Crews who patrol pipelines and serve remote stations need an unmanned aeroplane that takes off and lands vertically, then flies long distances on its wings. There is no runway at either end, only a cleared patch of grass or gravel. On a patrol it carries a downward-looking camera that the operator supplies. On other days it takes a few kilograms of instruments, samples or medical goods to a station.

Two people bring it in a van, put it together beside the track, and fly it on a planned route. They work close to it, so they must be able to stop every propeller by hand without reaching past a turning blade. A failed drive during take-off or landing must not drop the aircraft. It flies in light rain and stands outdoors in sun and dew.

This is a mid-priced working machine. Price matters, but so do repair in the field and a low loss rate. The choice of processes and suppliers is open.

| Need | Target or limit |
|---|---|
| Yearly volume | 20 aircraft |
| Cargo | 5 kg |
| Mass ready to fly, cargo included | 30 kg at most |
| Range with cargo | 200 km |
| Top speed | 100 km/h |
| Hover per flight, fully loaded | 4 min |
| Loss of any one lifting drive in hover | controlled landing |
| Flight and landing load | 3 times its weight |
| Span; length over turning propellers | 3.7 m; 2.9 m at most |
| Longest item when taken apart | 1.9 m |
| Fitting wings and tail on site | no tools |
| Camera supply | 12 V, 30 W |
| Hand stop, distance from any lifting blade | 250 mm at least |
| Weather | light rain |

## Design

**Two jobs, two power sources**

Range decides the energy source. I size at 33 kg, because my parts estimate already exceeds the 30 kg limit. At an assumed lift-to-drag ratio of 8, drag is 33 × 9.81 / 8 = 40 N. Over 200 km that is 2.25 kWh, or 3.5 kWh at the shaft with a 65% propeller.

Lithium packs at 178 Wh/kg would weigh nearly 20 kg for that, so battery cruise is out. A small two-stroke at 0.55 kg/kWh burns 1.9 kg. The tank takes 3.3 litres, about 2.4 kg.

Hover is short and needs fast control of thrust, so it stays electric. Tilting rotors would save the separate cruise drive, but they put a hinge and an actuator into the lift path. Fixed rotors and a separate cruise propeller have no such single failure.

**Eight motors on four corners**

Four single rotors hover well, but losing one loses the aircraft. Eight rotors side by side need much longer booms. I stack them in four coaxial pairs of 508 mm propellers, 136 mm apart.

All eight at 7,000 rpm should lift 50 to 55 kg, an estimate still to be tested. If one motor stops and its partner gives half a pair's lift, the diagonal corner must match it: 2 × 6.2 + 2 × 12.5 = 37 kg, against 33.

Hover takes about 6.5 kW, or 146 A at 44.4 V. At 85% efficiency and 5,400 rpm each motor gives 6,500 × 0.85 / 8 / 565 = 1.2 N·m, against 1.5 rated. At 7,000 rpm it needs 2.1, against a 2.25 peak. That margin is under a tenth on an estimated power, and with one motor lost its partner must hold about 1.8, still above its rating, for a whole landing. A thrust stand must show that direct drive gives it without overheating; otherwise the motors must grow. Two 16 Ah packs in series hold 0.71 kWh: 5.2 minutes at 80% discharge. If full lift is only 50 kg, hovering at 33 kg needs 7,000 × √(33/50) = 5,700 rpm and about 7.6 kW, which leaves 4.5 minutes. Cruise draws on the same packs: the camera's 30 W over two hours takes 60 Wh, about half a minute of hover. Avionics and servos take more, still to be summed; with the camera on, the lower figure then falls under 4 minutes. If tests confirm it, the packs must grow or the engine needs a generator.

**Placing rotors, wing and engine**

The booms sit 580 mm from the centreline. The lift discs then end 326 mm out, 97 mm clear of the 458 mm cruise propeller. The rear discs start about 17 mm behind the trailing edge, so no disc covers the wing.

A 3.32 m span and 430 mm chord give 1.43 m². With a lift coefficient of 1.3 the wing carries 33 kg at 17 m/s, well under the 100 km/h top speed. There, at a lift-to-drag ratio of 7, the engine must give about 2.0 kW; it makes 2.9 kW at 8,000 rpm.

An engine in the nose would block the cargo door, and a pusher would meet the tail boom. It goes in a nacelle above the pod. The packs lie in the nose against the long tail. Cargo slides over them and over a deck at the same height, then sits at x 165, measured aft from the wing's leading edge. The rotor midpoint is x 112, so 5 kg moves the balance by only about 8 mm.

One strap holds the cargo. The wiring lets a box about 225 mm wide past, which would cover slots 124 mm apart and lie loose, and loose cargo could upset the aircraft in flight. So the strap comes up at the floor's edges, through slots 234 mm apart, and crosses under the floor in notches in the keelsons.

**Spars that also make the joints**

Each boom comes off with a short piece of wing. A 38 mm carbon joiner runs through it and 300 mm into each neighbour, inside 40 × 38 mm tubes. A 10 mm pin sets incidence, and a draw latch holds each seam. Plugs in the end ribs mate as the panels slide home. The tail has its own 38 mm joiner, two pins and a latch.

At 3 g, with even lift of 98 N/m, bending near the spar cheeks is 3 × 98 × 1.58² / 2 = 367 N·m. Only the outer tube works there (section modulus 1,165 mm³), which gives 315 MPa. The tubes must have mostly lengthwise fibres, and a wing gets proof-loaded.

Each boom has a 3 mm 7075-T6 keel. At full thrust a pair pulls 135 N. Beside the windows near the spar, bending and shear add to about 80 MPa. An 8 mm milled 6061 mount forks over each keel end, carries both motors, and draws heat from their controllers.

**Thirty shells at twenty aircraft a year**

Carbon laminate would be lighter, but thirty laid-up shells per aircraft mean many hours of skilled work. I vacuum-form ASA sheet over one-sided moulds and cut its openings on a router: 1.5 mm for the pod, 1.2 for the booms, 1 for wing and tail boom, 0.8 for the tailplane. Pod and tail boom split down the middle, so top and belly slope 3° for release.

The sheet gives the shape and takes twist. Laser-cut birch ply ribs and frames, 3 to 6 mm, carry load and locate each other by slots. Spruce strips join the skins at the leading edge and close the nose against twist.

Control surfaces, tips, curved hatches and nacelle are sintered PA12: hollow or curved, and needing no tools at this volume. Long printed surfaces are fixed endwise at one place, with 2 mm free at the other ends.

**Moving the surfaces**

All surfaces use one servo type, 1.2 N·m rated and 2.5 peak, with 28 mm arms and horns. The elevator is the worst axis. Full dynamic pressure at 100 km/h over its whole area gives 473 Pa × 0.085 m² × 0.053 m = 2.1 N·m. That is inside the peak but above the rating, so full deflection at top speed must be brief.

**Landing on one spring**

Two separate legs would each twist the pod floor. One bow of 6 mm 7075-T6 runs from wheel to wheel, and in a level landing it carries its own bending. It sits on two rubber pads, above which plywood keelsons take the load into the frames.

At its weakest slot, 162 N per wheel acts on a 186 mm lever over 39 × 6 mm of metal: 130 MPa per g, or 390 MPa at 3 g. The alloy yields near 500. The 36 mm bend radius is tight for this temper, so bends are checked for cracks.

The main wheels stand at x 255, just ahead of where the belly starts to rise. With both packs and the nose cover off, the balance point is then about 50 mm ahead of them and some 500 mm up, so the aircraft stands by itself on ground that rises up to 5° toward the nose. With the wheels at x 215 it would be 13 mm, and 2 N on the tail would tip it. Ready to fly, the nose wheel carries about a quarter of the weight.

**Petrol, heat and wiring**

The tank is rotationally moulded HDPE, with one neck that passes through the firewall. The tank's hose joints can then be reached under the cowl. The bay floor is closed toward the pod and drains overboard, and the engine lead crosses it in a sealed conduit. Four screws free the firewall with the engine, and the tank slides out.

Battery current runs in 25 mm² cable through a fused outside plug and a contactor to the power board. There each motor has its own fuse and 4 mm² pair. Regulators are fed ahead of the contactor, so cutting the rotors leaves autopilot and servos alive. A button on the tail boom opens both contactor and ignition.

Motors, controllers, propellers, engine, servos, packs, wheels and avionics are bought.

**Building and servicing it**

Frames, floors and boards go together first, then the pod halves close round them. Tail, booms, outer wings and nacelle are built on the bench. The centre wing is built onto the pod, and the bench units follow. Propellers go on last. The surfaces' servos come out through screwed hatches, and the packs through the nose cover with its four thumb screws.

**Check against the brief**

| Target | Verdict |
|---|---|
| 20 a year | Processes suit it; not costed |
| 5 kg cargo | Floor and strap provided, for boxes up to 225 mm wide; to be tested |
| 30 kg ready to fly | **Missed**: about 26 kg empty, 33 kg with cargo and fuel |
| 200 km; 100 km/h | To be tested; fuel and power suffice on assumed drag |
| 4 min hover | To be tested; 4.5 to 5.2 min calculated, less what cruise takes from the packs |
| One lifting drive lost | **Missed** until the main fuse is larger; 37 kg of lift against 33, to be tested |
| 3 g in flight and landing | To be tested; glued ply joints need proof and drop tests |
| 3.7 m span; 2.9 m length | Met: 3.32 m; 2.60 m |
| 1.9 m longest item | Met: boom with propellers in line, 1.69 m |
| No tools on site | Met for wings, booms and tail |
| Camera 12 V, 30 W | Met: 3 A, 36 W |
| Hand stop 250 mm from blades | Met: about 300 mm, reached from behind between the discs |
| Light rain | To be tested; foam seals under cover and top hatch. Sun and dew: not shown; ASA stands sunlight, but the plywood inside is specified bare and must be sealed |

The excess mass is the price of formed sheet and plywood. At least 3 kg must come out. The wing and pod skins, about 2.1 m² at 1 mm and 1 m² at 1.5 mm, weigh 3.9 kg; laid up in 0.5 mm carbon, with glass round the receivers because carbon blocks radio, they would weigh 2.3 kg and cost skilled hours. That is only half of it, so plywood, printed parts and wiring must give the rest, and a new parts estimate has to show that they can. Other weak spots:

- With both packs and the nose cover off, 7 N on the tail's end still tips the aircraft. Packs are changed one at a time, or the tail is propped, before anyone works there.
- All motors at their peak draw 360 A through a 250 A fuse, so full thrust is for seconds only. A blown fuse would drop the aircraft, so a larger one must carry 360 A for a whole landing and still protect cable, plugs and contactor, which may all have to grow.
- The silencer, at about 300 °C, sits 9 mm ahead of the nylon deck. The cowl is cut back and an aluminium plate shields the deck, but this needs a hot ground run. The PTFE exhaust tubes on it stand only about 260 °C and must become metal.

You will not find the larger fuse, the metal exhaust tubes, the sealed plywood or the lighter structure in the model that follows. It cannot go to your crews until the first three are put right, nor be released as a 30 kg aircraft until it is lighter.

design.py (build123d, millimetres) builds the pieces and their assembly, and ends with product, the parts list, where each made piece names the folder of its shop programs. Its other words: bodies: what moves as one, the first standing still; joins: how the copies of a body hold; joints: a tree, each at 0 in the pose drawn; loops: pins that close a linkage; cables: drawn only; order: each copy with the way it comes from, and how far; show: about six seconds of the product at work; carries: the load of its use; yearly: how many are made in a year; spec: the ratings, loads, sizes and flows of such a product; drives: what moves each axis; tools: tool points with their payload; balances: it walks, flies, swims or balances. Part 1 of 6:

FILE: design.py
import math
from bisect import bisect
from collections import defaultdict
from functools import cache
from itertools import accumulate
from itertools import product as each

from build123d import *

# x runs aft from the wing's leading edge, y to starboard, z up from the floor.

PORT, STARBOARD = SIDES = (-1, 1)
BOND = 0.15  # glue line
FRAME_BOND, RIM = 0.14, 0.09  # glue line round frames; half that between the rims of two shells
PAINT_FILM = 0.08  # allowed under screw heads on painted shells
SEAM = 0.8  # gap round hatches
STANCE = 2  # degrees nose up on its wheels
RIB, FRAME, HARD_POINT = 3, 4, 6  # plywood thicknesses
CROWN = 3  # degrees of draft across top and belly

# Wing; x along the chord
CHORD, WING_AT, INCIDENCE, SKIN = 430, (2, 0, 562), 5, 1
WING_UPPER = (0.21, 0.42, -0.42)  # shape terms of the aerofoil
WING_LOWER = (-0.11, 0.22, -0.15)
ROOT_Y, ROOT_PLATE, INNER_SEAM, BOOM_Y, OUTER_SEAM, TIP_SEAM, TIP_CAP = 200, 2, 432, 580, 685, 1626, 34
SKIN_GAP = 0.3  # each skin stands back from its seam
AILERON_Y, SLIT, HINGE, SHROUD, NOSE_R = (826, 1572), 4, (359, 7.7), 5.5, 10.4
SPAR, SPAR_D, JOINER_D, JOINER_REACH = (125, 19.5), 40, 38, 300
PIN, PIN_SLEEVE_D, PIN_D, PIN_REACH = (300, 14.5), 12, 10, 60
MAIN_WEB_X, REAR_WEB_X, NOSE_RIB_Y, NOSE_STRIP = 149, 337, (1005, 1385), 8  # a strip so deep joins the skins at the leading edge
POWER_PLUG, SIGNAL_PLUG = (70, 15, 48, 16), (245, 17, 32, 12)  # x, z, length, height
LATCH_X, LATCH_WELL, LATCH_FLOOR, LATCH_SCREWS = 176, (26, 25), 40, (8, 19)
TIP_SPIGOT, TIP_SCREW_X, TIP_SCREW_BACK = 24, (32, 208, 374), 13
STUB_END = 14  # the wing stubs end so far from the boom's keel
PITOT_AT = (210, 1100)
PAD, PAD_PILOT, PAD_SCREW = (16, 28), 1.6, 7  # the pads under servo hatches: size, hole, and its distance from the opening's edge
HATCH_SHEET, HATCH_PLAY = 1, 0.5
SERVO_BAY = (192, 262, -48, 52)  # opening under a wing servo: x from, to, and y from, to about its link
BOSS_D, BOSS_DEEP = 8, 10.5  # behind the cover screws
# Wing root rows: y, growth ahead, aft, upward and downward, droop of the nose
WING_ROOT = [(40, 60, 85, -5, 55, 42), (80, 46, 40, 0.8, 34, 30), (110, 26, 21, 1.8, 18, 14), (140, 10, 10, 1.5, 7, 4), (170, 2.5, 4, 0.8, 2, 0.5), (200, 0, 0, 0, 0, 0), (220, -1, -2, -0.6, -1, 0)]
ARMPIT = [(-130, 50), (-20, 42), (0, 19), (15, 7), (35, 1.5), (65, 0), (250, 0)]  # blend under the wing: distance from the pod's side, depth
ROOT_EDGE = 3.8  # radius of the roots' trailing edges

# Linkages
TORQUE_D, BUSH_D, BUSH_FLANGE, LUG_R, LUG_NECK = 8, 10, 1, 7.5, 11
ARM, TAIL_ROD, LONG_ROD, SHORT_ROD, LINK_TILT = 28, 223, 123, 62, 1.5
SERVO_CASE, SERVO_HOLES, SERVO_OUTPUT = (40, 20, 38), (48, 10), 10  # standard servo; its output lies 10 off the middle
SERVO_SEAT, SERVO_TOP, HORN_FACE, HORN, BALL_AT = -7.4, 4.6, 10.1, 3, 15.1  # along the hinge
SURFACE_WALL, SLOT = 1, (7, 11.8)
END_PLAY, FREE_END = 0.4, 2  # a surface is located at one place; its free ends have room for 0.3% of its printed length

# Fuselage rows: x, belly z, waist z, top z, half widths of belly, waist and top, radii of bilge, waist and shoulder
FUSELAGE = [
    (-428, 226, 234, 243, 6, 10, 6, 3, 6, 3), (-424, 214, 234, 258, 19, 29, 17, 8, 18, 8), (-412, 203, 236, 281, 38, 54, 34, 14, 30, 15),
    (-385, 193, 242, 319, 62, 84, 56, 20, 45, 24), (-340, 186, 252, 371, 84, 113, 76, 26, 60, 30), (-260, 181, 268, 443, 104, 141, 94, 30, 80, 32),
    (-140, 177, 285, 522, 118, 157, 105, 32, 100, 32), (-50, 175, 295, 568, 122, 160, 110, 32, 110, 32), (30, 175, 300, 596, 124, 160, 112, 32, 110, 32),
    (130, 175, 305, 611, 124, 160, 112, 32, 110, 32), (220, 175, 312, 605, 124, 157, 106, 32, 110, 32), (300, 175, 325, 587, 120, 148, 88, 32, 110, 32),
    (380, 186, 350, 569, 102, 131, 63, 32, 110, 30), (470, 225, 388, 553, 78, 106, 48, 30, 100, 26), (560, 277, 422, 541, 55, 82, 40, 26, 90, 22),
    (640, 320, 440, 531, 42, 66, 35, 22, 80, 20), (720, 348, 444, 521, 36, 56, 32, 20, 70, 18), (860, 369, 440, 504, 31, 48, 30, 18, 60, 16),
    (1040, 377, 432, 485, 29, 44, 29, 16, 50, 15), (1290, 373, 422, 465, 28, 41, 28, 15, 40, 15), (1520, 373, 414, 449, 25, 37, 25, 13, 30, 13),
    (1660, 378, 406, 433, 18, 28, 18, 10, 22, 10), (1740, 385, 401, 418, 11, 17, 11, 6, 13, 6), (1778, 391, 398, 406, 5, 8, 5, 3, 5, 3)]
NOSE_X, TAIL_SEAM, TAIL_END = FUSELAGE[0][0], 560, 1770
# Top and belly rise into the fins. Rows: x, ridge, keel
RIDGES = [(NOSE_X, 0, 0), (1225, 0, 0), (1295, 27, 0), (1355, 28, 0), (1415, 28, 27), (1520, 26, 26), (1630, 17, 19), (1695, 7, 13), (1778, 0, 0)]
POD_WALL, TAIL_WALL = 1.5, 1
COVER_EDGE, COVER_CORNER = [(-440, 259), (52, 336), (-185, 560)], 12  # side view of the nose cover's edge
COVER_TOP_SCREW, COVER_SIDE_SCREW, COVER_HOLE = (-150, 58), (8, 347), 4.5
HATCH_X, HATCH_HALF, HATCH_NOTCH, HATCH_SCREWS = (106, 296), 74, (142, 40), ((120, 62), (280, 58))
AERIAL_AT, AERIAL_H, AERIAL_BOSS, EYE_X = (152, 43), 170, 15, (122, 314)
SADDLE, LEDGE, LAP = 4, 3, 7  # thickness of the pylon's saddle, and of the ledges under cover and hatch, which lap so far each way
SEAL_EDGES, SEAL_FREE, SEAL_ROOM = (1.5, 5.5), 2, 1.4  # foam strips on the ledges: distances from the opening's edge, height free and fitted
# Inside the pod
NOSE_FRAME_X, MAIN_FRAME_X, REAR_FRAME_X, FLOOR_Z, TRAY_Z, CHEEK_Y = -330, 100, 322, 216, 484, 76
BATTERY, BATTERY_X, STRAP_X, STRAP = (190, 76, 65), -308, (-262, -148), 25
PACK_PLUG, PACK_PLUG_AT, PACK_PLUG_DEEP, PACK_LEAD_X = (34, 16), (-175, 107), 30, -244
BOARD, BOARD_HOLES, BOARD_THICK, POST, DECK_POST, DECK = (140, 120), (130, 110), 2, 10, 50, (-110, 92, 64)  # the deck over the board: from, to, half width
# On the board: a stud for each pole of the battery, an XT60 socket for each motor, and XT30 sockets for the regulators and their feed
BOARD_INPUTS, STUD_HOLE, STUD_H, BOARD_FEED = [(-9, 0), (-58, 0)], 8.4, 18, (62, 0)
BOARD_OUTPUTS, XT60_PITCH = [(x, y) for y in (47, -47) for x in (-51, -27, -3, 21)], 7.2
BOARD_TAPS, XT30_PITCH = [(62, y) for y in (39, 22, -22, -39)], 5
TAP_FUSES = {"First 5 V regulator": 2, "Second 5 V regulator": 2, "Camera regulator": 2, "Servo regulator": 5}  # amperes, in the order of the sockets
VOLTS, MOTOR_AMPS = 44.4, 45
CAMERA_X, CAMERA_D, CAMERA_POSTS, RANGE_AT, RANGE_LENS = 45, 48, (44, 84), (-35, 50), 8
AUTOPILOT_X, AUTOPILOT_HOLES, SWITCH_AT = 215, (84, 36), ((170, 420), (210, 420))
MAIN_PLUG_AT, MAIN_PLUG_D, STOP_AT, STOP_D = (-95, 244), 32, (924, 408), 16  # both lie to starboard, the stop button on the tail boom
TAIL_JOINER_Z, TAIL_PIN_Y, TAIL_PIN, TAIL_PLUG_Z = 428, 58, 16, 478
ARCH_X, ARCH_FOOT, KEELSON_Y, KEELSON_TAB, CARGO_X, CARGO_STRAP_Y = -76, 475, (70, 94), (193, 206), 165, 117

# Landing gear
GEAR_X, WHEEL_R, WHEEL_WIDE, HUB_R, HUB_WIDE, AXLE_D = 255, 50, 30, 22, 32, 6
LEG, LEG_WIDTHS, LEG_SLOPE, LEG_BEND_R = 6, (76, 40), 20, 36  # both legs are one spring bow
LEG_HIP, LEG_KNEE, LEG_SLOTS = 103, 351, ((85, 56, 20), (161, 57, 15))
LEG_BOLTS, LEG_PAD = (24, 84), (22, 3)  # the bow rocks on two rubber pads, and is free to bend between them
CASTOR_X, CASTOR_TURN, TRAIL, FORK, FORK_WIDE, FORK_GAP, FORK_TOP = -345, 42, 16, 3, 30, 36, 116
STRUT_D, STRUT_SHANK, BLOCK, BLOCK_Z, BLOCK_BOLTS = 10, 14, (26, 44, 44), 210, (32, 22)

# Tail
TAIL_CHORD, TAILPLANE_AT, TAIL_FOIL, TAIL_SKIN = 240, (1385, 0, 422), (0.14, -0.02, 0.01), 0.8
TAIL_ROOT_Y, TAIL_TIP_SEAM, TAIL_CAP, ELEVATOR_X, TAIL_SCREW_X = 45, 462, 24, 135, (58, 106)
TAIL_SPAR_X, TAIL_SPAR_D, TAIL_WEB_X, TAIL_FRAME_X = 60, 16, 119, (900, 1225, 1340)
LONGERON, KEEL_Z = 14, (400, 442)
STRINGER_D, STRINGERS = 4, (((23, 491), (20, 451)), ((22, 382.5), (19, 381.5)))  # carbon rods in the boom's corners: y and z at its first and its last frame
CONE_BAY, HORN_BAY, FIN_BAY = (1243, 1324, 394, 446), (1488, 1548, 381, 396), (-82, -24, 44, 150)  # to starboard, over the tail's servos and the elevator's horn
# Fin rows: z, leading edge, trailing edge, half thickness
FIN = [(425, 1165, 1632, 22), (455, 1226, 1647, 19), (485, 1268, 1665, 17.5), (515, 1302, 1683, 16.5), (670, 1471, 1775, 13.8), (821, 1636, 1865, 11)]
VENTRAL = [(266, 1482, 1663, 8), (396, 1305, 1695, 13)]
FIN_TOP, VENTRAL_FOOT, FIN_EDGE, RUN_OUT = FIN[-1][0], VENTRAL[0][0], 1.8, 8  # a forming tool runs on so far past an open edge
TAIL_ROOT = [(10, 17), (25, 10), (30, 6.3), (35, 3.2), (40, 1.1), (TAIL_ROOT_Y, 0), (55, -1)]  # y and growth of the tailplane's blend
RUDDER_FOOT, RUDDER_SWEEP, RUDDER_Z, RUDDER_SLIT, RUDDER_SHROUD = (1460, 0, 498), 43, (497, 766), 5, 7
RUDDER_ROWS = ((-40, 16, 200), (480, 9.2, 86))  # along the hinge: place, nose radius, chord
RUDDER_LINK, RUDDER_TOP_LUG, FIN_POST_X, FIN_LEAD_X, BEACON_X = 95, 310, -22, (-90, -42), 1664

# Booms, about the middle between the rotors. Rows: x, bottom, waist, top, half widths of bottom, waist and top
BOOM_AT, ROTOR_X, NECK, BOOM_BLEND = (112, 565), 592, 105, 5
BOOM = [(-505, -17, 0, 17, 12, 22, 12), (-487, -17, 0, 17, 12, 22, 12), (-415, -18, 1, 22, 12, 25, 14), (-155, -25, 8, 41, 15, 36, 25), (-80, -28, 9, 46, 16, 37, 27), (55, -32, 10, 53, 17, 37, 28),
        (250, -37, 6, 41, 17, 33, 22), (320, -38, 4, 34, 16, 30, 19), (375, -23, 3, 28, 14, 27, 16), (487, -17, 0, 17, 12, 22, 12), (505, -17, 0, 17, 12, 22, 12)]
BOOM_WALL, KEEL, KEEL_BOLTS, MOUNT, FORK_HALF = 1.2, 3, (62, 88), 8, 8
POD_R, POD_BAND, POD_TOP_R, POD_H, COVER_WALL = 65, 5, 50, 21, 1.6
CROSS_R, CROSS, SPACER_D, MOTOR_D, MOTOR_H = 37, 3, 8, 62, 38
MOTOR_BOLT_R, PROP_BOLT_R, ESC, ESC_LUG = 15, 9, (50, 26, 13), (17, 17)
LIFT_PROP_R, PROP_HUB = 254, 12
# Blade rows: share of the radius, chord, thickness, pitch angle, sweep
LIFT_BLADE = [(0.03, 21, 11, 0, 0), (0.1, 25, 8, 12, 0), (0.2, 42, 5.5, 21, 2), (0.32, 51, 4.6, 19, 4), (0.5, 47, 3.8, 13, 4), (0.7, 37, 3, 9.5, 3), (0.88, 28, 2.2, 7.5, 2), (0.97, 21, 1.6, 7, 2), (1, 12, 1, 7, 3)]
CRUISE_BLADE = [(0.04, 30, 17, 0, 0), (0.12, 28, 15, 18, 0), (0.25, 34, 9, 36, 0), (0.45, 41, 6.5, 22, 1), (0.65, 38, 5, 16, 1), (0.85, 28, 3.5, 12, 1), (0.96, 18, 2.4, 11, 2), (1, 7, 1.4, 10, 3)]
# Side, end, then the headings of the upper and the lower propeller
ROTORS = ((PORT, -1, -42, -34), (STARBOARD, -1, 42, 44), (PORT, 1, 55, 65), (STARBOARD, 1, -54, -36))

# Nacelle facets on the starboard side, each through three points
CHINE_FRONT, CHINE_WIDEST, CHINE_REAR = (-374, 108, 711), (-59, 115, 691), (76, 67, 642)
NACELLE_TOP, NACELLE_BELLY, NACELLE_NOSE, NACELLE_END, NACELLE_SEAM = 741, 611, -399, 138, -240
NACELLE_BACK = ((-135, 0, NACELLE_TOP), (-135, 50, NACELLE_TOP), (196, 0, 607))
NACELLE_FACETS = [
    NACELLE_BACK, ((-399, 0, 721), (-399, 40, 721), (-325, 0, 741)), ((-399, 0, 678), (-399, 40, 678), (-338, 0, 614)),
    (CHINE_FRONT, CHINE_WIDEST, (-140, 78, 741)), (CHINE_FRONT, CHINE_WIDEST, (-315, 95, 633)), (CHINE_FRONT, (-318, 80, 739), (-399, 46, 719)),
    (CHINE_FRONT, (-315, 95, 633), (-399, 40, 690)), ((-315, 95, 633), (-168, 97, 630), (-250, 44, 611)), (CHINE_WIDEST, (-168, 97, 630), CHINE_REAR),
    ((-140, 78, 741), CHINE_WIDEST, CHINE_REAR), (CHINE_REAR, (196, 2, 607), (76, 62, 600))]
NACELLE_WALL, FIREWALL_X, COWL_SLOT = 1.6, -229, 41
FIREWALL_SCREWS, DRAIN_AT, DRAIN_D = ((58, 732.5), (42, 619.5)), (-214, 22), 5
TANK_X, TANK_Z, TANK_R, TANK_WALL, TANK_GAPS = (-213, 40), (625, 727), 14, 2.5, (3.5, 8)  # gaps under the nacelle's sides and back
NECK_D, NECK_Z, NECK_END = 28, 658, -236
CONDUIT_D, CONDUIT_BORE, CONDUIT_Z, ENGINE_LEAD = 12, 9, 618, 5.5
ENGINE_PLUG, ENGINE_PLUG_AT = (22, 12), (-111, 0, 546)  # it closes the roof under the pylon
SHIELD, SHIELD_SCREW_Y, SPARK_LEAD_X = (-284, -208, 55, 1), 48, -235.5  # the heat shield: from, to, half width, thickness
NACELLE_HATCH, FILLER_S = (10, 150, 108), 212  # down the back from its top edge: from, to, width; the filler
PYLON = [(-141, 0), (-133, 12), (-98, 24), (-20, 27), (60, 26), (104, 22)]  # plan of one side
PYLON_BOLTS, PYLON_BOLT_Y, PYLON_BOLT = ((-90, 538), (80, 597)), 13, 25  # x and z of the seats under the saddle
THRUST_Z, DRIVER_X, CRUISE_PROP_R, CRUISE_HUB, CRUISE_TURN, SPINNER = 704, -405, 229, 18, 7, (32, 82)
ENGINE_BOLTS, ENGINE_BACK, LARGE_WASHER, THROTTLE_AT = (33.5, 27), -284, 1.2, (-262, 63.1)
STANDOFF, STANDOFF_BORE = FIREWALL_X - ENGINE_BACK - LARGE_WASHER, 5.3

WING = Location(WING_AT, (0, INCIDENCE, 0))
TAILPLANE = Location(TAILPLANE_AT, (0, STANCE, 0))
RUDDER = Plane(RUDDER_FOOT, Vector(1, 0, 0).rotate(Axis.Y, RUDDER_SWEEP), (0, -1, 0)).location
DIAGONAL = Rot(0, 42, 0)  # long pieces lie across the printer's room
CUT, COMMON = Mode.SUBTRACT, Mode.INTERSECT
BASE = (Align.CENTER, Align.CENTER, Align.MIN)
TOP = (Align.CENTER, Align.CENTER, Align.MAX)


# ---------------------------------------------------------------- curves and lofts

def between(rows, x):
    """The row at x, on curves that pass through the given rows and never overshoot them."""
    k = min(max(bisect([r[0] for r in rows], x) - 1, 0), len(rows) - 2)
    rate = lambda i: [(v - u) / (rows[i + 1][0] - rows[i][0]) for u, v in zip(rows[i], rows[i + 1])]
    slope = lambda i: [2 * p * q / (p + q) if p * q > 0 else 0 for p, q in zip(rate(max(i - 1, 0)), rate(min(i, len(rows) - 2)))]
    h = rows[k + 1][0] - rows[k][0]
    t = (x - rows[k][0]) / h
    return [(1 + 2 * t) * (1 - t) ** 2 * a + t * (1 - t) ** 2 * h * p + t * t * (3 - 2 * t) * b + t * t * (t - 1) * h * q for a, b, p, q in zip(rows[k], rows[k + 1], slope(k), slope(k + 1))]


def stations(rows, a, b, count):
    """Places from a to b at even steps along the surface."""
    fine = [between(rows, a + (b - a) * k / 1000) for k in range(1001)]
    run = [0, *accumulate(math.hypot(q[0] - p[0], max(abs(v - u) for u, v in zip(p[1:], q[1:]))) for p, q in zip(fine, fine[1:]))]
    spots = [(bisect(run, s := run[-1] * k / count) - 1, s) for k in range(1, count)]
    return [a, *(a + (b - a) * (i + (s - run[i]) / (run[i + 1] - run[i])) / 1000 for i, s in spots), b]


def spaced(a, b, count):
    return [a + (b - a) * k / count for k in range(count + 1)]


def corners(length, width):
    return [(u * length / 2, v * width / 2) for u, v in each(SIDES, SIDES)]


def curve(points):
    return Edge.make_spline([Vector(*p) for p in points], parameters=list(range(len(points))))


def closed(edge, *points):
    """A wire from a curve's end through the points back to its start."""
    run = [edge @ 1, *(Vector(*p) for p in points), edge @ 0]
    return Wire([edge, *(Edge.make_line(a, b) for a, b in zip(run, run[1:]))])


def block(x0, x1, y0, y1, z0, z1):
    return Solid.make_box(abs(x1 - x0), abs(y1 - y0), abs(z1 - z0), Plane((min(x0, x1), min(y0, y1), min(z0, z1))))


def rod(d, a, b):
    return Solid.make_cylinder(d / 2, math.dist(a, b), Plane(a, z_dir=Vector(*b) - Vector(*a)))


def shape(*points, radius=0):
    """A flat outline with rounded corners."""
    face = Face(Wire.make_polygon([Vector(*p) for p in points]))
    face = face if face.normal_at().Z > 0 else Face(Wire.make_polygon([Vector(*p) for p in points[::-1]]))
    return face.fillet_2d(radius, face.vertices()) if radius else face


def rect(x0, x1, y0, y1, radius=0):
    return shape((x0, y0), (x1, y0), (x1, y1), (x0, y1), radius=radius)


def along_y(face, y0, y1):
    """A side view (x, z) drawn out across the aircraft."""
    return Solid.extrude(Plane.XZ.offset(-y0) * face, (0, y1 - y0, 0))


def upright(face, z0, z1):
    return Solid.extrude(Pos(0, 0, z0) * face, (0, 0, z1 - z0))


def lathed(*points):
    """A profile (r, z) turned about z."""
    return Solid.revolve(Plane.XZ * shape(*points), 360, Axis.Z)


def flat(sketch, thickness):
    with BuildPart() as plate:
        extrude(sketch, thickness, dir=(0, 0, 1))
    return plate.part


def mirrored(piece, about=Plane.XZ):
    with BuildPart() as other:
        add(piece.mirror(about))
    return other.part


def facets(points):
    """The sides of a half section (y, z), from the top down: outward normal and distance."""
    normals = [Vector(a[1] - b[1], b[0] - a[0]).normalized() for a, b in zip(points, points[1:])]
    return [(n, n.dot(Vector(*a))) for n, a in zip(normals, points)]


def hull_edges(rows, x, depth=0, past=0, thick=0):
    """Half the section (y, z) of a hull at x, so deep under its surface: facets and blends. It clears a frame of that thickness."""
    points, radii = rows(x)
    middles = lambda at: [(Vector(*a) + Vector(*b)) / 2 for a, b in zip(rows(at)[0], rows(at)[0][1:])]
    slopes = [n.dot(q - p) for (n, _), p, q in zip(facets(points), middles(x - 0.5), middles(x + 0.5))]
    sides = [(n, d - min(depth * math.hypot(1, s), depth + 6) - abs(s) * thick / 2) for (n, d), s in zip(facets(points), slopes)]
    lines = [(Vector(-1, 0), past), *sides, (Vector(-1, 0), past)]
    points = [Vector(d * m.Y - e * n.Y, n.X * e - m.X * d) / (n.X * m.Y - n.Y * m.X) for (n, d), (m, e) in zip(lines, lines[1:])]
    edges, start = [], points[0]
    for before, corner, after, radius in zip(points, points[1:], points[2:], radii):
        back, on = (before - corner).normalized(), (after - corner).normalized()
        reach = max(radius - depth, 0.6) / math.tan(math.radians(back.get_angle(on)) / 2)
        edges += [Edge.make_line(start, corner + back * reach), Edge.make_bezier(corner + back * reach, corner, start := corner + on * reach)]
    return edges + [Edge.make_line(start, points[-1])]


def half_hull(rows, places, depth, past):
    """The starboard side of a hull; it reaches so far past the middle."""
    sections = [(x, hull_edges(rows, x, depth, past)) for x in places]
    return Solid.make_loft([Plane.YZ.offset(x) * Wire([*edges, Edge.make_line(edges[-1] @ 1, edges[0] @ 0)]) for x, edges in sections])


def faceted(belly, waist, top, belly_half, waist_half, top_half, ridge=0, keel=0):
    fall = math.tan(math.radians(CROWN))
    return [(0, top + ridge), (top_half, top - top_half * fall), (waist_half, waist), (belly_half, belly + belly_half * fall), (0, belly - keel)]


def fuselage(x):
    row = between(FUSELAGE, x)
    return faceted(*row[1:7], *between(RIDGES, x)[1:]), row[:6:-1]


def boom(x):
    return faceted(*between(BOOM, x)[1:]), (BOOM_BLEND, 2 * BOOM_BLEND, BOOM_BLEND)


def hull_reach(x, depth, y=None, z=None):
    """Where the fuselage's section at x crosses that y (top first) or that z."""
    points = [e @ t for e in hull_edges(fuselage, x, depth) for t in spaced(0, 1, 12)]
    pairs = [(p.X - y, p.Y) if z is None else (p.Y - z, p.X) for p in points]
    return [v + (w - v) * a / (a - b) for (a, v), (b, w) in zip(pairs, pairs[1:]) if a * b <= 0 and a != b]


def ordinate(terms, chord, edge, x):
    """Height of an aerofoil's side at x; edge is its half thickness at the trailing edge."""
    t = min(max(x / chord, 0), 1)
    return chord * math.sqrt(t) * (1 - t) * (terms[0] + terms[1] * t + terms[2] * t * t) + math.copysign(edge * t, terms[0])


def foil_side(terms, chord, edge, depth=0, count=24):
    """Points (x, z) along one side of an aerofoil from nose to tail, so deep under its surface."""
    points, way = [(depth, 0)], math.copysign(1, terms[0])
    for k in range(1, count + 1):
        x = chord * (k / count) ** 2
        slope = (ordinate(terms, chord, edge, x) - ordinate(terms, chord, edge, x - 0.01)) / 0.01
        points.append((x + way * depth * slope / math.hypot(1, slope) * (k < count), ordinate(terms, chord, edge, x) - way * depth / math.hypot(1, slope)))
    return points


def foil_wire(upper, lower):
    return closed(curve(upper[::-1] + lower[1:]))


def root_face(foil):
    """The section where a root's blend ends."""
    edge = curve(foil_side(foil[0], foil[2], ROOT_EDGE)[::-1] + foil_side(foil[1], foil[2], ROOT_EDGE)[1:])
    return Face(Wire([edge, Edge.make_three_point_arc(edge @ 1, (foil[2] + ROOT_EDGE, 0), edge @ 0)]))


def flare(section, places, depth):
    """A root's blend along y, so deep under its surface. section(t, y) runs from the upper trailing edge (t = -1) round the nose to the lower one (1)."""
    def surface(t, y):
        if t <= 1:
            return section(t, y)
        low, high = section(1, y), section(-1, y)
        return (low + high) / 2 + ((low - high) / 2).rotate(Axis.Y, -180 * (t - 1))

    def sunk(t, y):
        along = surface(t if t == 1 else t + 0.001, y) - surface(max(t - 0.001, -1), y)
        normal = along.cross(surface(t, y + 0.5) - surface(t, y - 0.5)).normalized()
        level = Vector(normal.X, 0, normal.Z)
        return surface(t, y) + level * depth / level.length ** 2

    sides = [[sunk(k / 24, y) for k in range(-24, 25)] for y in places]
    return Solid.make_loft([Wire([curve(side), curve([side[-1], *(sunk(t, y) for t in spaced(1, 2, 6)[1:-1]), side[0]])]) for side, y in zip(sides, places)])


# An aerofoil: upper terms, lower terms, chord, skin
WING_FOIL = (WING_UPPER, WING_LOWER, CHORD, SKIN)
TAILPLANE_FOIL = (TAIL_FOIL, tuple(-t for t in TAIL_FOIL), TAIL_CHORD, TAIL_SKIN)


def side_of(foil, up, depth=0):
    return foil_side(foil[up < 0], foil[2], foil[3] + BOND + 0.1, depth)


def height(foil, up, x, depth=0):
    """Height of the upper or lower side at x, so deep under it."""
    z = lambda at: ordinate(foil[up < 0], foil[2], foil[3] + BOND + 0.1, at)
    return z(x) - up * depth * math.hypot(1, (z(x) - z(x - 0.01)) / 0.01)


def on_skin(foil, up, x, y):
    """A seat on the skin, its z pointing out."""
    return Plane((x, y, height(foil, up, x)), (0, 1, 0), (-up * (height(foil, up, x + 0.5) - height(foil, up, x - 0.5)), 0, up)).location


def foil_face(foil, depth=0):
    return Face(foil_wire(side_of(foil, 1, depth), side_of(foil, -1, depth)))


# ---------------------------------------------------------------- skins of wing and tailplane

def half_foil(foil, up, y0, y1, room=False):
    """The upper or lower half of a panel, or the room under its skin."""
    points = side_of(foil, up, foil[3] * room)
    (nose, _), (tail, edge), past = points[0], points[-1], -up * (2 + 3 * room)
    rest = [(tail + 12, edge), (tail + 12, past)] if room else [(tail, past)]
    return along_y(Face(closed(curve(points), *rest, (nose, past))), y0, y1)


def skin(foil, up, y0, y1, cuts=(), holes=(), end=None):
    """A formed skin with its routed cuts (name, plan) and drilled holes (seat, diameter)."""
    with BuildPart() as sheet:
        add(half_foil(foil, up, y0 - 1, y1 + 1))
        add(half_foil(foil, up, y0 - 2, y1 + 2, room=True), mode=CUT)
        add(block(-5, end or foil[2] + 5, y0, y1, up * RIM, up * 80), mode=COMMON)
        for _, plan in cuts:
            add(upright(plan, -30, 80), mode=CUT)
        for seat, d in holes:
            add(seat * rod(d, (0, 0, -3), (0, 0, 3)), mode=CUT)
    return sheet.part


SHROUD_X = HINGE[0] - SHROUD
FLAP_Y = (ROOT_Y + ROOT_PLATE, INNER_SEAM - RIB)
FLAP_LINK, AILERON_LINK = sum(FLAP_Y) / 2, sum(AILERON_Y) / 2
LINK = Location((HINGE[0], 0, HINGE[1]), (0, LINK_TILT, 0))
SLOT_Y = HORN_FACE - HORN - 1.5, HORN_FACE + 2  # the width that an arm or a horn sweeps


def latch_notch(seam):
    return "Latch well", rect(LATCH_X - LATCH_WELL[0] / 2, LATCH_X + LATCH_WELL[0] / 2, seam - LATCH_WELL[1], seam + LATCH_WELL[1], 4)


def link_slots(y):
    """Openings for the servo and the horn in the lower skin"""
    return [("Servo bay", Pos(0, y) * rect(*SERVO_BAY, 5)), ("Horn slot", rect(HINGE[0] - 17, HINGE[0] + 5, y + SLOT_Y[0], y + SLOT_Y[1], 2.5))]


BAY_X, BAY_HALF = sum(SERVO_BAY[:2]) / 2, (SERVO_BAY[1] - SERVO_BAY[0]) / 2
BAY_SEAT = on_skin(WING_FOIL, -1, BAY_X, 0) * Pos(0, 0, -SKIN - 0.05) * Rot(0, 0, 90) * Rot(180, 0, 0)  # on the lower skin's inner face, z inward
BAY_SCREWS = [(way * (BAY_HALF - PAD[0] / 2 - 2), y, turn) for way in SIDES for y, turn in ((SERVO_BAY[2] + PAD_SCREW, 180), (SERVO_BAY[3] - PAD_SCREW, 0))]


def make_servo_hatch():
    """It lies flush in the wing's lower skin"""
    with BuildSketch() as hatch:
        add(rect(HATCH_PLAY - BAY_HALF, BAY_HALF - HATCH_PLAY, SERVO_BAY[2] + HATCH_PLAY, SERVO_BAY[3] - HATCH_PLAY, 5))
        add(Pos(HINGE[0] - LONG_ROD - BAY_X, 0) * rect(-19, 16, *SLOT_Y, 2.5), mode=CUT)
        with Locations(*(at[:2] for at in BAY_SCREWS)):
            Circle(1.2, mode=CUT)
    return flat(hatch.sketch, HATCH_SHEET)


def make_hatch_pad():
    """Takes a hatch's screw; its long end is bonded under the skin"""
    with BuildSketch() as pad:
        add(rect(-PAD[0] / 2, PAD[0] / 2, -PAD[0] / 2, PAD[1] - PAD[0] / 2, 3))
        Circle(PAD_PILOT / 2, mode=CUT)
    return flat(pad.sketch, HARD_POINT)


def skin_plan(panel, up):
    """Aerofoil, side, span, cuts, holes and rear edge of a starboard skin."""
    aileron = "Aileron bay", rect(SHROUD_X, CHORD + 20, *AILERON_Y, 2.1)
    if panel == "centre":
        return WING_FOIL, up, ROOT_Y + ROOT_PLATE + BOND, INNER_SEAM - SKIN_GAP, [latch_notch(INNER_SEAM)] if up > 0 else link_slots(FLAP_LINK), [], SHROUD_X
    if panel == "inner stub":
        return WING_FOIL, up, INNER_SEAM + SKIN_GAP, BOOM_Y - STUB_END, [latch_notch(INNER_SEAM)] * (up > 0), [], None
    if panel == "outer stub":
        return WING_FOIL, up, BOOM_Y + STUB_END, OUTER_SEAM - SKIN_GAP, [latch_notch(OUTER_SEAM)] * (up > 0), [], None
    if panel == "tail":
        screws = [(on_skin(TAILPLANE_FOIL, up, x, TAIL_TIP_SEAM - TIP_SCREW_BACK), 3.2) for x in TAIL_SCREW_X]
        return TAILPLANE_FOIL, up, TAIL_ROOT_Y + RIB + BOND, TAIL_TIP_SEAM - SKIN_GAP, [], screws, ELEVATOR_X - SHROUD - 0.5
    screws = [(on_skin(WING_FOIL, 1, x, TIP_SEAM - TIP_SCREW_BACK), 3.2) for x in TIP_SCREW_X] * (up > 0)
    pitot = [(on_skin(WING_FOIL, -1, *PITOT_AT), 6.5)] * (panel == "pitot")
    return WING_FOIL, up, OUTER_SEAM + SKIN_GAP, TIP_SEAM - SKIN_GAP, [aileron, *([latch_notch(OUTER_SEAM)] if up > 0 else link_slots(AILERON_LINK))], screws + pitot, None


@cache
def panel_skin(panel, up):
    return skin(*skin_plan(panel, up))


def make_starboard_centre_upper_skin(): return panel_skin("centre", 1)
def make_starboard_centre_lower_skin(): return panel_skin("centre", -1)
def make_starboard_inner_stub_skin(): return panel_skin("inner stub", 1)
def make_starboard_outer_stub_skin(): return panel_skin("outer stub", 1)
def make_inner_stub_lower_skin(): return panel_skin("inner stub", -1)
def make_outer_stub_lower_skin(): return panel_skin("outer stub", -1)
def make_starboard_wing_upper_skin(): return panel_skin("outer", 1)
def make_starboard_wing_lower_skin(): return panel_skin("pitot", -1)
def make_right_tailplane_skin(): return panel_skin("tail", 1)
def make_port_centre_upper_skin(): return mirrored(panel_skin("centre", 1))
def make_port_centre_lower_skin(): return mirrored(panel_skin("centre", -1))
def make_port_inner_stub_skin(): return mirrored(panel_skin("inner stub", 1))
def make_port_outer_stub_skin(): return mirrored(panel_skin("outer stub", 1))
def make_port_wing_upper_skin(): return mirrored(panel_skin("outer", 1))
def make_port_wing_lower_skin(): return mirrored(panel_skin("outer", -1))
def make_left_tailplane_skin(): return mirrored(panel_skin("tail", 1))


# ---------------------------------------------------------------- ribs and webs

def window(foil, x0, x1, margin, radius=5):
    """A lightening hole that keeps its margin to both skins."""
    return shape(*((x, height(foil, up, x, margin)) for up, x in ((-1, x0), (-1, x1), (1, x1), (1, x0))), radius=radius)


def middle(foil, x):
    return (height(foil, 1, x) + height(foil, -1, x)) / 2


def lug(x0):
    """An eye on the hinge line, with its neck from x0."""
    return rect(x0, 0, -LUG_NECK / 2, LUG_NECK / 2) + Face(Wire.make_circle(LUG_R))


def servo_seat(x):
    """The window for a servo whose middle is at x, and its four bolt holes."""
    with BuildSketch() as seat:
        with Locations((x, 0)):
            Rectangle(SERVO_CASE[0] + 0.6, SERVO_CASE[1] + 0.6)
            with Locations(*corners(*SERVO_HOLES)):
                Circle(1.65)
    return seat.sketch


def wing_rib(end=CHORD - 22, laps=(), pin=True, bush=False, eye=False, servo=False, seam=False):
    hinge = Location(HINGE, -LINK_TILT)
    with BuildSketch() as rib:
        add(foil_face(WING_FOIL, SKIN + BOND))
        add(rect(NOSE_STRIP + BOND, HINGE[0] - NOSE_R - 2 if eye else end, -20, 60), mode=COMMON)
        if eye:
            add(hinge * lug(-NOSE_R - 4))
        with Locations(SPAR):
            Circle(SPAR_D / 2 + BOND, mode=CUT)
        if pin:
            with Locations(PIN):
                Circle(PIN_SLEEVE_D / 2 + BOND, mode=CUT)
        if bush or eye:
            with Locations(HINGE):
                Circle(BUSH_D / 2 + 0.1, mode=CUT)
        for x in laps:
            add(rect(x - BOND, x + RIB + BOND, middle(WING_FOIL, x), 60), mode=CUT)
        if seam:
            for x, z, length, high in (POWER_PLUG, SIGNAL_PLUG):
                with Locations((x, z)):
                    Rectangle(length + 2 * BOND, high + 2 * BOND, mode=CUT)
            add(rect(LATCH_X - LATCH_WELL[0] / 2, LATCH_X + LATCH_WELL[0] / 2, LATCH_FLOOR - 1, 60), mode=CUT)
        else:
            add(window(WING_FOIL, 32, 96, 7), mode=CUT)
            add(window(WING_FOIL, 158, 190 if servo else 284, 7), mode=CUT)
        if servo:
            add(hinge * servo_seat(-LONG_ROD - SERVO_OUTPUT), mode=CUT)
            add(shape(*((x, height(WING_FOIL, -1, x, depth)) for x, depth in ((SERVO_BAY[0], -1), (SERVO_BAY[1], -1), (SERVO_BAY[1], SKIN + 0.7), (SERVO_BAY[0], SKIN + 0.7)))), mode=CUT)
        if not pin:
            add(window(WING_FOIL, 262 if servo else 292, 326, 7), mode=CUT)
    return flat(rib.sketch, RIB)


BOTH_WEBS = (MAIN_WEB_X, REAR_WEB_X)


def make_seam_rib(): return wing_rib(seam=True)
def make_flap_end_rib(): return wing_rib(seam=True, eye=True)
def make_flap_root_rib(): return wing_rib(end=HINGE[0] - NOSE_R - 2)
def make_stub_rib(): return wing_rib()
def make_aileron_root_rib(): return wing_rib(laps=BOTH_WEBS, bush=True)
def make_aileron_end_rib(): return wing_rib(pin=False, bush=True)
def make_nose_rib(): return wing_rib(end=HINGE[0] - NOSE_R - 2, laps=BOTH_WEBS, pin=False)
def make_aileron_servo_rib(): return wing_rib(laps=BOTH_WEBS, pin=False, eye=True, servo=True)
def make_flap_servo_rib(): return wing_rib(laps=BOTH_WEBS, eye=True, servo=True)


def web(foil, x, y0, y1, ribs, holes=0):
    """A shear web from y0 to y1, slotted from below for the ribs that begin at these places."""
    low, high = (up * min(up * height(foil, up, at, foil[3] + BOND) for at in (x, x + RIB)) for up in SIDES)
    with BuildSketch() as plate:
        add(rect(y0, y1, low, high))
        for y in ribs:
            add(rect(y - BOND, y + RIB + BOND, low - 1, middle(foil, x) + BOND), mode=CUT)
        for a, b in zip([y0, *ribs], [*ribs, y1]):
            if holes:
                with Locations(((a + b) / 2, (low + high) / 2)):
                    SlotOverall(0.6 * (b - a), holes, mode=CUT)
    return flat(plate.sketch, RIB)


OUTER_RIBS = (AILERON_Y[0] - RIB, NOSE_RIB_Y[0], AILERON_LINK + SERVO_SEAT - RIB, NOSE_RIB_Y[1])
OUTER_WEB = (OUTER_SEAM + RIB, AILERON_Y[1], OUTER_RIBS)
CENTRE_WEB = (FLAP_Y[0] + RIB, FLAP_Y[1], [FLAP_LINK + SERVO_SEAT - RIB])


def make_wing_main_web(): return web(WING_FOIL, MAIN_WEB_X, *OUTER_WEB, holes=22)
def make_wing_rear_web(): return web(WING_FOIL, REAR_WEB_X, *OUTER_WEB)
def make_centre_main_web(): return web(WING_FOIL, MAIN_WEB_X, *CENTRE_WEB, holes=22)
def make_centre_rear_web(): return web(WING_FOIL, REAR_WEB_X, *CENTRE_WEB)


def lifting_eye(x, z):
    """A lug that stands on (x, z)."""
    with BuildSketch() as eye:
        with Locations((x, z)):
            add(shape((-17, -6), (17, -6), (17, 1), (8, 15), (-8, 15), (-17, 1)))
            with Locations((0, 14)):
                Circle(9)
                Circle(4.5, mode=CUT)
    return eye.sketch


def make_root_plate():
    """Closes the wing root, carries the spar sleeves and the flap's inner bush, and ends in a lifting eye."""
    with BuildSketch() as plate:
        add(root_face(WING_FOIL))
        add(lifting_eye(EYE_X[0] - 6, height(WING_FOIL, 1, EYE_X[0] - 6)))
        for at, d in ((SPAR, SPAR_D + 2 * BOND), (PIN, PIN_SLEEVE_D + 2 * BOND), (HINGE, BUSH_D + 0.2)):
            with Locations(at):
                Circle(d / 2, mode=CUT)
        for x0, x1 in ((30, 98), (156, 286)):  # wider than the rib's beside it, so that the wires touch wood only
            add(window(WING_FOIL, x0, x1, 5), mode=CUT)
    return flat(plate.sketch, ROOT_PLATE)


def make_latch_cup():
    """Half of a latch well; it is bonded behind the seam rib, and y runs away from the seam."""
    wide, deep = LATCH_WELL[0] / 2, LATCH_WELL[1]
    with BuildPart() as cup:
        extrude(rect(-wide - 3, wide + 3, RIB, deep + 2), 9)
        extrude(rect(-wide - 3, wide + 3, RIB, deep + 2), -8)
        extrude(rect(-wide, wide, -deep, deep, 4), 10, mode=CUT)
        with Locations((-LATCH_SCREWS[0], LATCH_SCREWS[1]), LATCH_SCREWS):
            Cylinder(0.85, 8, align=TOP, mode=CUT)
    return cup.part


def make_tailplane_rib():
    with BuildSketch() as rib:
        add(foil_face(TAILPLANE_FOIL, TAIL_SKIN + BOND))
        add(rect(NOSE_STRIP + BOND, TAIL_WEB_X, -20, 20), mode=COMMON)
        with Locations((TAIL_SPAR_X, 0)):
            Circle(TAIL_SPAR_D / 2 + BOND, mode=CUT)
        with Locations((95, 0)):
            SlotOverall(34, 12, mode=CUT)
    return flat(rib.sketch, RIB)


TAIL_RIB_Y = (TAIL_ROOT_Y + RIB, 240, TAIL_TIP_SEAM - TIP_SPIGOT - RIB - 1)


def make_tailplane_web(): return web(TAILPLANE_FOIL, TAIL_WEB_X, TAIL_RIB_Y[0], TAIL_RIB_Y[2] + RIB, [])


NOSE_STRIPS = {"Wing": (OUTER_SEAM, TIP_SEAM - TIP_SPIGOT - 1), "Centre": (FLAP_Y[0], INNER_SEAM), "Inner stub": (INNER_SEAM, BOOM_Y - STUB_END),
               "Outer stub": (BOOM_Y + STUB_END, OUTER_SEAM), "Tailplane": (TAIL_RIB_Y[0], TAIL_RIB_Y[2] + RIB)}


def nose_strip(panel, foil=WING_FOIL):
    """A moulding in the leading edge; both skins are bonded to it, and close the nose into a torsion box."""
    y0, y1 = NOSE_STRIPS[panel]
    with BuildSketch() as section:
        add(foil_face(foil, foil[3] + BOND))
        add(rect(-5, NOSE_STRIP, -30, 30), mode=COMMON)
    return flat(section.sketch, y1 - y0)


def make_wing_nose_strip(): return nose_strip("Wing")
def make_centre_nose_strip(): return nose_strip("Centre")
def make_inner_stub_nose_strip(): return nose_strip("Inner stub")
def make_outer_stub_nose_strip(): return nose_strip("Outer stub")
def make_tailplane_nose_strip(): return nose_strip("Tailplane", TAILPLANE_FOIL)


def make_tail_root_rib():
    """Closes the tailplane's root and carries the elevator's bush."""
    with BuildSketch() as rib:
        add(root_face(TAILPLANE_FOIL))
        for x, d in ((TAIL_SPAR_X, TAIL_SPAR_D + 2 * BOND), (ELEVATOR_X, BUSH_D + 0.2)):
            with Locations((x, 0)):
                Circle(d / 2, mode=CUT)
    return flat(rib.sketch, RIB)


# ---------------------------------------------------------------- tip caps

def cap_point(foil, ahead, aft, turn, x, z):
    """A point (x, z) of the aerofoil, drawn in as the tip closes; its nose and tail come in by so much."""
    full = math.cos(math.radians(turn))
    x = ahead * (1 - full) + x * (1 - (ahead + aft) * (1 - full) / foil[2])
    return x, z * full + middle(foil, x) * (1 - full)


def cap_body(foil, wide, ahead, aft):
    at = lambda turn, x, z: (x, wide * math.sin(math.radians(turn)), z)
    return Solid.make_loft([foil_wire(*([at(turn, *cap_point(foil, ahead, aft, turn, *p)) for p in side_of(foil, up)] for up in (1, -1))) for turn in spaced(0, 84, 10)])


def cap_room(foil, ahead, aft, x0, x1, wall, rows):
    """A hollow in a tip cap; the rows are y and how far the tip has closed there."""
    def section(y, turn):
        sides = [[(x, y, z) for x, z in (cap_point(foil, ahead, aft, turn, at, height(foil, up, at, wall)) for at in spaced(x0, x1, 14)[::up])] for up in (1, -1)]
        return Wire([curve(sides[0]), Edge.make_line(sides[0][-1], sides[1][0]), curve(sides[1]), Edge.make_line(sides[1][-1], sides[0][0])])
    return Solid.make_loft([section(*row) for row in rows], ruled=True)


CAP_WALL = 1.4


def tip_cap(foil, wide, ahead, aft, spigot, screws, solid=()):
    """Hollow, and open toward the wing."""
    dome = [((wide - 2 * CAP_WALL) * math.sin(math.radians(turn)), turn) for turn in (6, 22, 38, 54, 70)]
    with BuildPart() as cap:
        add(cap_body(foil, wide, ahead, aft))
        add(along_y((foil_face(foil, foil[3] + BOND) & rect(6, spigot, -20, 60)).face(), -TIP_SPIGOT, 1))
        bosses = [seat * rod(BOSS_D, (0, 0, 0), (0, 0, -BOSS_DEEP)) for seat in screws]
        add(cap_room(foil, ahead, aft, 12, spigot - 2, foil[3] + BOND + CAP_WALL, ((-TIP_SPIGOT - 1, 0), (5, 0))).cut(*bosses), mode=CUT)
        room = cap_room(foil, ahead, aft, 8, 0.9 * foil[2], CAP_WALL, dome)
        add(room.cut(*solid) if solid else room, mode=CUT)
        add([seat * rod(2.3, (0, 0, 1), (0, 0, -BOSS_DEEP - 0.5)) for seat in screws], mode=CUT)
    return cap.part


@cache
def wing_tip():
    screws = [on_skin(WING_FOIL, 1, x, -TIP_SCREW_BACK) for x in TIP_SCREW_X]
    with BuildPart() as tip:
        add(DIAGONAL * tip_cap(WING_FOIL, TIP_CAP, 50, 170, 392, screws))
    return tip.part


def make_starboard_wing_tip(): return wing_tip()
def make_port_wing_tip(): return mirrored(wing_tip())


def make_tailplane_tip():
    screws = [on_skin(TAILPLANE_FOIL, up, x, -TIP_SCREW_BACK) for x in TAIL_SCREW_X for up in SIDES]
    with BuildPart() as tip:
        add(tip_cap(TAILPLANE_FOIL, TAIL_CAP, 34, 6, TAIL_WEB_X + 2, screws, [rod(BUSH_D + 4, (ELEVATOR_X, 0, 0), (ELEVATOR_X, 8, 0))]))
        add(rod(BUSH_D + 0.2, (ELEVATOR_X, -1, 0), (ELEVATOR_X, 6, 0)), mode=CUT)
    return tip.part


# ---------------------------------------------------------------- control surfaces; the hinge is the y axis

def wedge(radius, length, edge=0.9):
    """A round nose and two flats."""
    turn = math.acos(radius / math.hypot(length, edge)) + math.atan2(edge, length)
    x, z = radius * math.cos(turn), radius * math.sin(turn)
    return Face(closed(Edge.make_three_point_arc((x, z), (-radius, 0), (x, -z)), (length, -edge), (length, edge)))


def hinge_slot(rise=70):
    """Room in the nose for a lug or a horn"""
    far = Vector(-30, 0).rotate(Axis.Z, -rise)
    return (shape((0, 0), (far.X, far.Y), (-40, 0), (-30, -30), (19, -30), (19, -2.5), (6, -2.5)) + Face(Wire.make_circle(LUG_R + 0.6))).face()


def control_surface(length, droop, y0, y1, hubs, slots=(), place=Location(), sleeve=0):
    """A hollow surface from y0 to y1, with slots about the given places. A hub is its end, its way, and its play to the bush."""
    turn = Rot(0, 0, -droop)
    solid = [(y0, y0 + 3), *((y - SLOT[1] - 2, y + SLOT[1] + 2) for y in slots), (y1 - 3, y1)]
    with BuildPart() as surface:
        add(along_y(turn * wedge(NOSE_R, length), y0, y1))
        for (_, a), (b, _) in zip(solid, solid[1:]):
            bays = spaced(a - 1.5, b + 1.5, max(round((b - a) / 100), 1))
            for p, q in zip(bays, bays[1:]):
                if q - p > 10:
                    add(along_y(turn * wedge(NOSE_R - SURFACE_WALL, length - 9, 0.9), p + 1.5, q - 1.5), mode=CUT)
        if sleeve:
            add(rod(sleeve, (0, y0, 0), (0, y1, 0)))
        for y, way, play in hubs:
            add(rod(13, (0, y, 0), (0, y + way * (SLIT - BUSH_FLANGE - play), 0)))
        add(rod(TORQUE_D + 0.25, (0, y0 - 5, 0), (0, y1 + 5, 0)), mode=CUT)
        add(along_y(turn * Pos(28, 0) * Face(Wire.make_circle(3)), y0 - 1, y1 + 1), mode=CUT)  # lets the powder out
        for y, way in each(slots, SIDES):
            if y0 < y + way * SLOT[0] < y1:
                add(along_y(hinge_slot(), y + way * SLOT[0], y + way * SLOT[1]), mode=CUT)
    with BuildPart() as placed:
        add(place * surface.part)
    return placed.part


WING_SURFACE = (CHORD - HINGE[0], math.degrees(math.atan2(HINGE[1], CHORD - HINGE[0])) - LINK_TILT)
AILERON_HALF = (AILERON_Y[1] - AILERON_Y[0]) / 2 - SLIT


def make_flap():
    half = (FLAP_Y[1] - FLAP_Y[0]) / 2 - SLIT
    return control_surface(*WING_SURFACE, -half, half, [(-half, -1, FREE_END), (half, 1, FREE_END)], [0])


@cache
def aileron_half():
    return control_surface(*WING_SURFACE, RIM, AILERON_HALF, [(AILERON_HALF, 1, FREE_END)], [0])  # in two lengths


def make_right_aileron_half(): return aileron_half()
def make_left_aileron_half(): return mirrored(aileron_half())


def make_elevator():
    a, b = TAIL_ROOT_Y + RIB + SLIT, TAIL_TIP_SEAM - BUSH_FLANGE - FREE_END
    return control_surface(TAIL_CHORD - ELEVATOR_X, 0, a, b, [(a, -1, END_PLAY)], place=Rot(42, 0, 0), sleeve=TORQUE_D + 2.5)

def make_horn():
    """Bonded in the surface's slot and round the torque tube"""
    with BuildSketch() as horn:
        Circle(7)
        add(shape((-5.5, -4), (-4.5, -ARM), (4.5, -ARM), (9, -11), (18.7, -8), (18.7, -2.8), (5, -2.8)))
        with Locations((0, -ARM)):
            Circle(4.5)
            Circle(1.5, mode=CUT)
        Circle(TORQUE_D / 2 + 0.1, mode=CUT)
    return flat(horn.sketch, HORN)


def make_elevator_horn():
    """Bonded on the torque tube; the set screw holds it while it is rigged"""
    with BuildPart() as horn:
        with BuildSketch():
            Circle(9)
            add(shape((-7, -5), (-4.5, -ARM), (4.5, -ARM), (7, -5)))
            with Locations((0, -ARM)):
                Circle(4.5)
                Circle(1.5, mode=CUT)
            Circle(TORQUE_D / 2 + 0.05, mode=CUT)
        extrude(amount=2 * HORN)
        add(rod(3, (0, 0, HORN), (0, 10, HORN)), mode=CUT)
    return horn.part


# ---------------------------------------------------------------- pod

@cache
def wing_root(depth=0):
    """The flare that blends the wing into the pod."""
    def section(t, y):
        _, ahead, aft, up, down, droop = between(WING_ROOT, y)
        chord = CHORD + ahead + aft
        terms = [a * (CHORD + 8 * up) / chord for a in WING_UPPER] if t < 0 else [WING_LOWER[0] - down / 165, *WING_LOWER[1:]]
        x = chord * t * t
        z = ordinate(terms, chord, ROOT_EDGE + aft / 16, x) - droop * max(1 - x / (ahead + 130), 0) ** 2
        if t > 0:
            under = (WING * Pos(x - ahead, 0, z - ARMPIT[2][1])).position
            _, _, waist, top, _, wide, narrow, *_ = between(FUSELAGE, under.X)
            z -= between(ARMPIT, y - wide - (narrow - wide) * (under.Z - waist) / (top - waist))[1] * math.tanh((x / 50) ** 0.75)
        return Vector(x - ahead, y, z)

    return WING * flare(section, spaced(WING_ROOT[0][0], WING_ROOT[-1][0], 18), depth)


@cache
def pod_hull(depth=0, past=2):
    return half_hull(fuselage, [NOSE_X + depth, *stations(FUSELAGE, NOSE_X, TAIL_SEAM + 30, 56)[1:]], depth, past)


@cache
def pod_room():
    return pod_hull(POD_WALL, 5) + wing_root(POD_WALL)


def on_pod(point, way):
    """The seat where a ray toward the starboard half meets it, its z pointing out."""
    at, normal = pod_hull().find_intersection_points(Axis(point, way))[0]
    return Plane(at, z_dir=normal if normal.dot(Vector(*way)) < 0 else -normal).location


def other_side(seat):
    plane = Plane(seat)
    return Plane(*(Vector(v.X, -v.Y, v.Z) for v in (plane.origin, plane.x_dir, plane.z_dir))).location


def both_sides(seats):
    return [place for seat in seats for place in (other_side(seat), seat)]


def from_above(x, y):
    return on_pod((x, y, 800), (0, 0, -1))


def from_beside(x, z):
    return on_pod((x, 400, z), (0, -1, 0))


def bore(seat, d, deep, proud=3):
    return seat * rod(d, (0, 0, proud), (0, 0, -deep))


def boss(seat, d=BOSS_D, deep=BOSS_DEEP):
    """It stops the cover or hatch when the seal is squeezed."""
    return bore(seat, d, deep, -POD_WALL - BOND)


def doubled(half):
    """Both sides of a piece from its starboard side, which reaches past the middle."""
    half = half & block(-2000, 2000, 0, 500, -500, 1000)
    return half + half.mirror(Plane.XZ)


def cover_outline(shrink=0):
    face = shape(*COVER_EDGE, (NOSE_X - 50, COVER_EDGE[2][1]), (NOSE_X - 50, COVER_EDGE[0][1]))
    face = face.fillet_2d(COVER_CORNER, [face.vertices().sort_by(Axis.X)[-1]])
    return Face(face.outer_wire().offset_2d(-shrink)) if shrink else face


def hatch_outline(shrink=0):
    (x0, x1), (back, notch) = HATCH_X, HATCH_NOTCH
    half = [(back, notch), (x0, notch), (x0, HATCH_HALF), (x1, HATCH_HALF - 4)]
    face = shape(*half, *((x, -y) for x, y in half[::-1]), radius=8)
    return Face(face.outer_wire().offset_2d(-shrink)) if shrink else face


def disc(x, y, d):
    return Pos(x, y) * Face(Wire.make_circle(d / 2))


BELLY = Location((0, 0, between(FUSELAGE, GEAR_X)[1]), (CROWN, 0, 0))  # the flat that the starboard leg lies on
LEG_HOLES = [(GEAR_X + way * LEG_BOLTS[0], LEG_BOLTS[1]) for way in SIDES]
ROOF_CUTS = [("Top hatch", hatch_outline()), ("Engine socket", Pos(ENGINE_PLUG_AT[:2]) * rect(-ENGINE_PLUG[0] / 2 - 1, ENGINE_PLUG[0] / 2 + 1, -ENGINE_PLUG[1] / 2 - 1, ENGINE_PLUG[1] / 2 + 1, 2.1)),
             *(("Pylon bolt", disc(x, PYLON_BOLT_Y, 7)) for x, _ in PYLON_BOLTS), ("Lifting eye slot", rect(EYE_X[1] - 19, EYE_X[1] + 19, -6, ROOT_PLATE / 2 + BOND, 2.1))]


def tail_latch_seat(x=TAIL_SEAM, reach=20):
    """A seat on the fuselage's ridge; its y points ahead."""
    return Plane((x, 0, between(FUSELAGE, x)[3]), (0, 1, 0), (between(FUSELAGE, x - reach)[3] - between(FUSELAGE, x + reach)[3], 0, 2 * reach)).location


def tail_latch_screw(way):
    return tail_latch_seat() * Pos(LATCH_SCREWS[0], way * LATCH_SCREWS[1])


def pod_holes(side):
    """Drilled holes of a half, drawn on the starboard side: seat and diameter."""
    holes = [(BELLY * Location((x, y, 0), (180, 0, 0)), 5.5) for x, y in LEG_HOLES] + [(tail_latch_screw(1), 2.5)]
    under = lambda x, y: Location((x, y, between(FUSELAGE, x)[1] + 2), (180, 0, 0))
    holes += [(under(CASTOR_X, 0), STRUT_SHANK + 4), (under(CAMERA_X, 0), CAMERA_D + 2)]
    if side == STARBOARD:
        holes += [(from_beside(*at), 6.2) for at in SWITCH_AT] + [(under(RANGE_AT[0] + way * RANGE_LENS, RANGE_AT[1]), 13) for way in SIDES]
        holes += [(from_beside(*MAIN_PLUG_AT), MAIN_PLUG_D + 1)]
    return holes


@cache
def pod_shell():
    with BuildPart() as shell:
        add(pod_hull())
        add(wing_root())
        add(block(NOSE_X - 5, TAIL_SEAM - SKIN_GAP, RIM, ROOT_Y - BOND, 100, 700), mode=COMMON)
        add(pod_room(), mode=CUT)
        add(along_y(cover_outline(), -10, 300), mode=CUT)
        add([upright(plan, 500, 700) for _, plan in ROOF_CUTS], mode=CUT)
    return shell.part


def pod_half(side):
    with BuildPart() as half:
        add(pod_shell())
        add([bore(seat, d, 5, 4) for seat, d in pod_holes(side)], mode=CUT)
    return half.part


def make_starboard_pod_half(): return pod_half(STARBOARD)
def make_port_pod_half(): return mirrored(pod_half(PORT))


COVER = Plane((COVER_EDGE[0][0], 0, COVER_EDGE[0][1]), (COVER_EDGE[1][0] - COVER_EDGE[0][0], 0, COVER_EDGE[1][1] - COVER_EDGE[0][1]),
              (COVER_EDGE[0][1] - COVER_EDGE[1][1], 0, COVER_EDGE[1][0] - COVER_EDGE[0][0])).location  # the plane of the nose cover's rim


@cache
def cover_screws():
    return both_sides([from_above(*COVER_TOP_SCREW), from_beside(*COVER_SIDE_SCREW)])


def layer(top, bottom, within):
    """What lies between two depths under the pod's starboard surface."""
    return (pod_hull(top) & within) - pod_hull(bottom, 5)


@cache
def cover_half():
    """The nose cover is bonded from two halves, like the pod"""
    with BuildPart() as cover:
        add(layer(0, POD_WALL, along_y(cover_outline(SEAM), RIM, 300)))
        add([bore(seat, COVER_HOLE, 4) for seat in cover_screws()[1::2]], mode=CUT)
    return cover.part


def make_starboard_cover_half(): return cover_half()
def make_port_cover_half(): return mirrored(cover_half())


def make_cover_strap():
    """Bonded across the seam inside the nose cover"""
    with BuildPart() as strap:
        add(doubled(layer(POD_WALL + BOND, POD_WALL + SEAL_ROOM, along_y(cover_outline(4 * LAP), -1, 12))))
    return strap.part


def ledge(outline, through, lobes):
    """Starboard side of the ledge inside an opening's edge; its free part steps down for the seal. through() draws a plan out through the wall."""
    with BuildPart() as strip:
        add(layer(POD_WALL + BOND, POD_WALL + LEDGE, through(((outline(-LAP) - outline(LAP)) + lobes).face())))
        add(through(outline(SEAM)) - pod_hull(POD_WALL + SEAL_ROOM, 5), mode=CUT)
    return strip.part


def seal(outline, through):
    """A foam strip all round, at its free height"""
    with BuildPart() as strip:
        add(doubled(layer(POD_WALL + SEAL_ROOM - SEAL_FREE, POD_WALL + SEAL_ROOM, through((outline(SEAL_EDGES[0]) - outline(SEAL_EDGES[1])).face()))))
    return strip.part


def through_side(plan):
    return along_y(plan, -1, 300)


def through_roof(plan):
    return upright(plan, 540, 700)


INSERTS = {4: (5, 8), 5: (6, 10)}  # heat-set inserts, by thread: hole and length
SILL_ENDS, COVER_INSERT = (78, 425), POD_WALL + BOND  # along the nose opening's lower edge; the inserts' depth
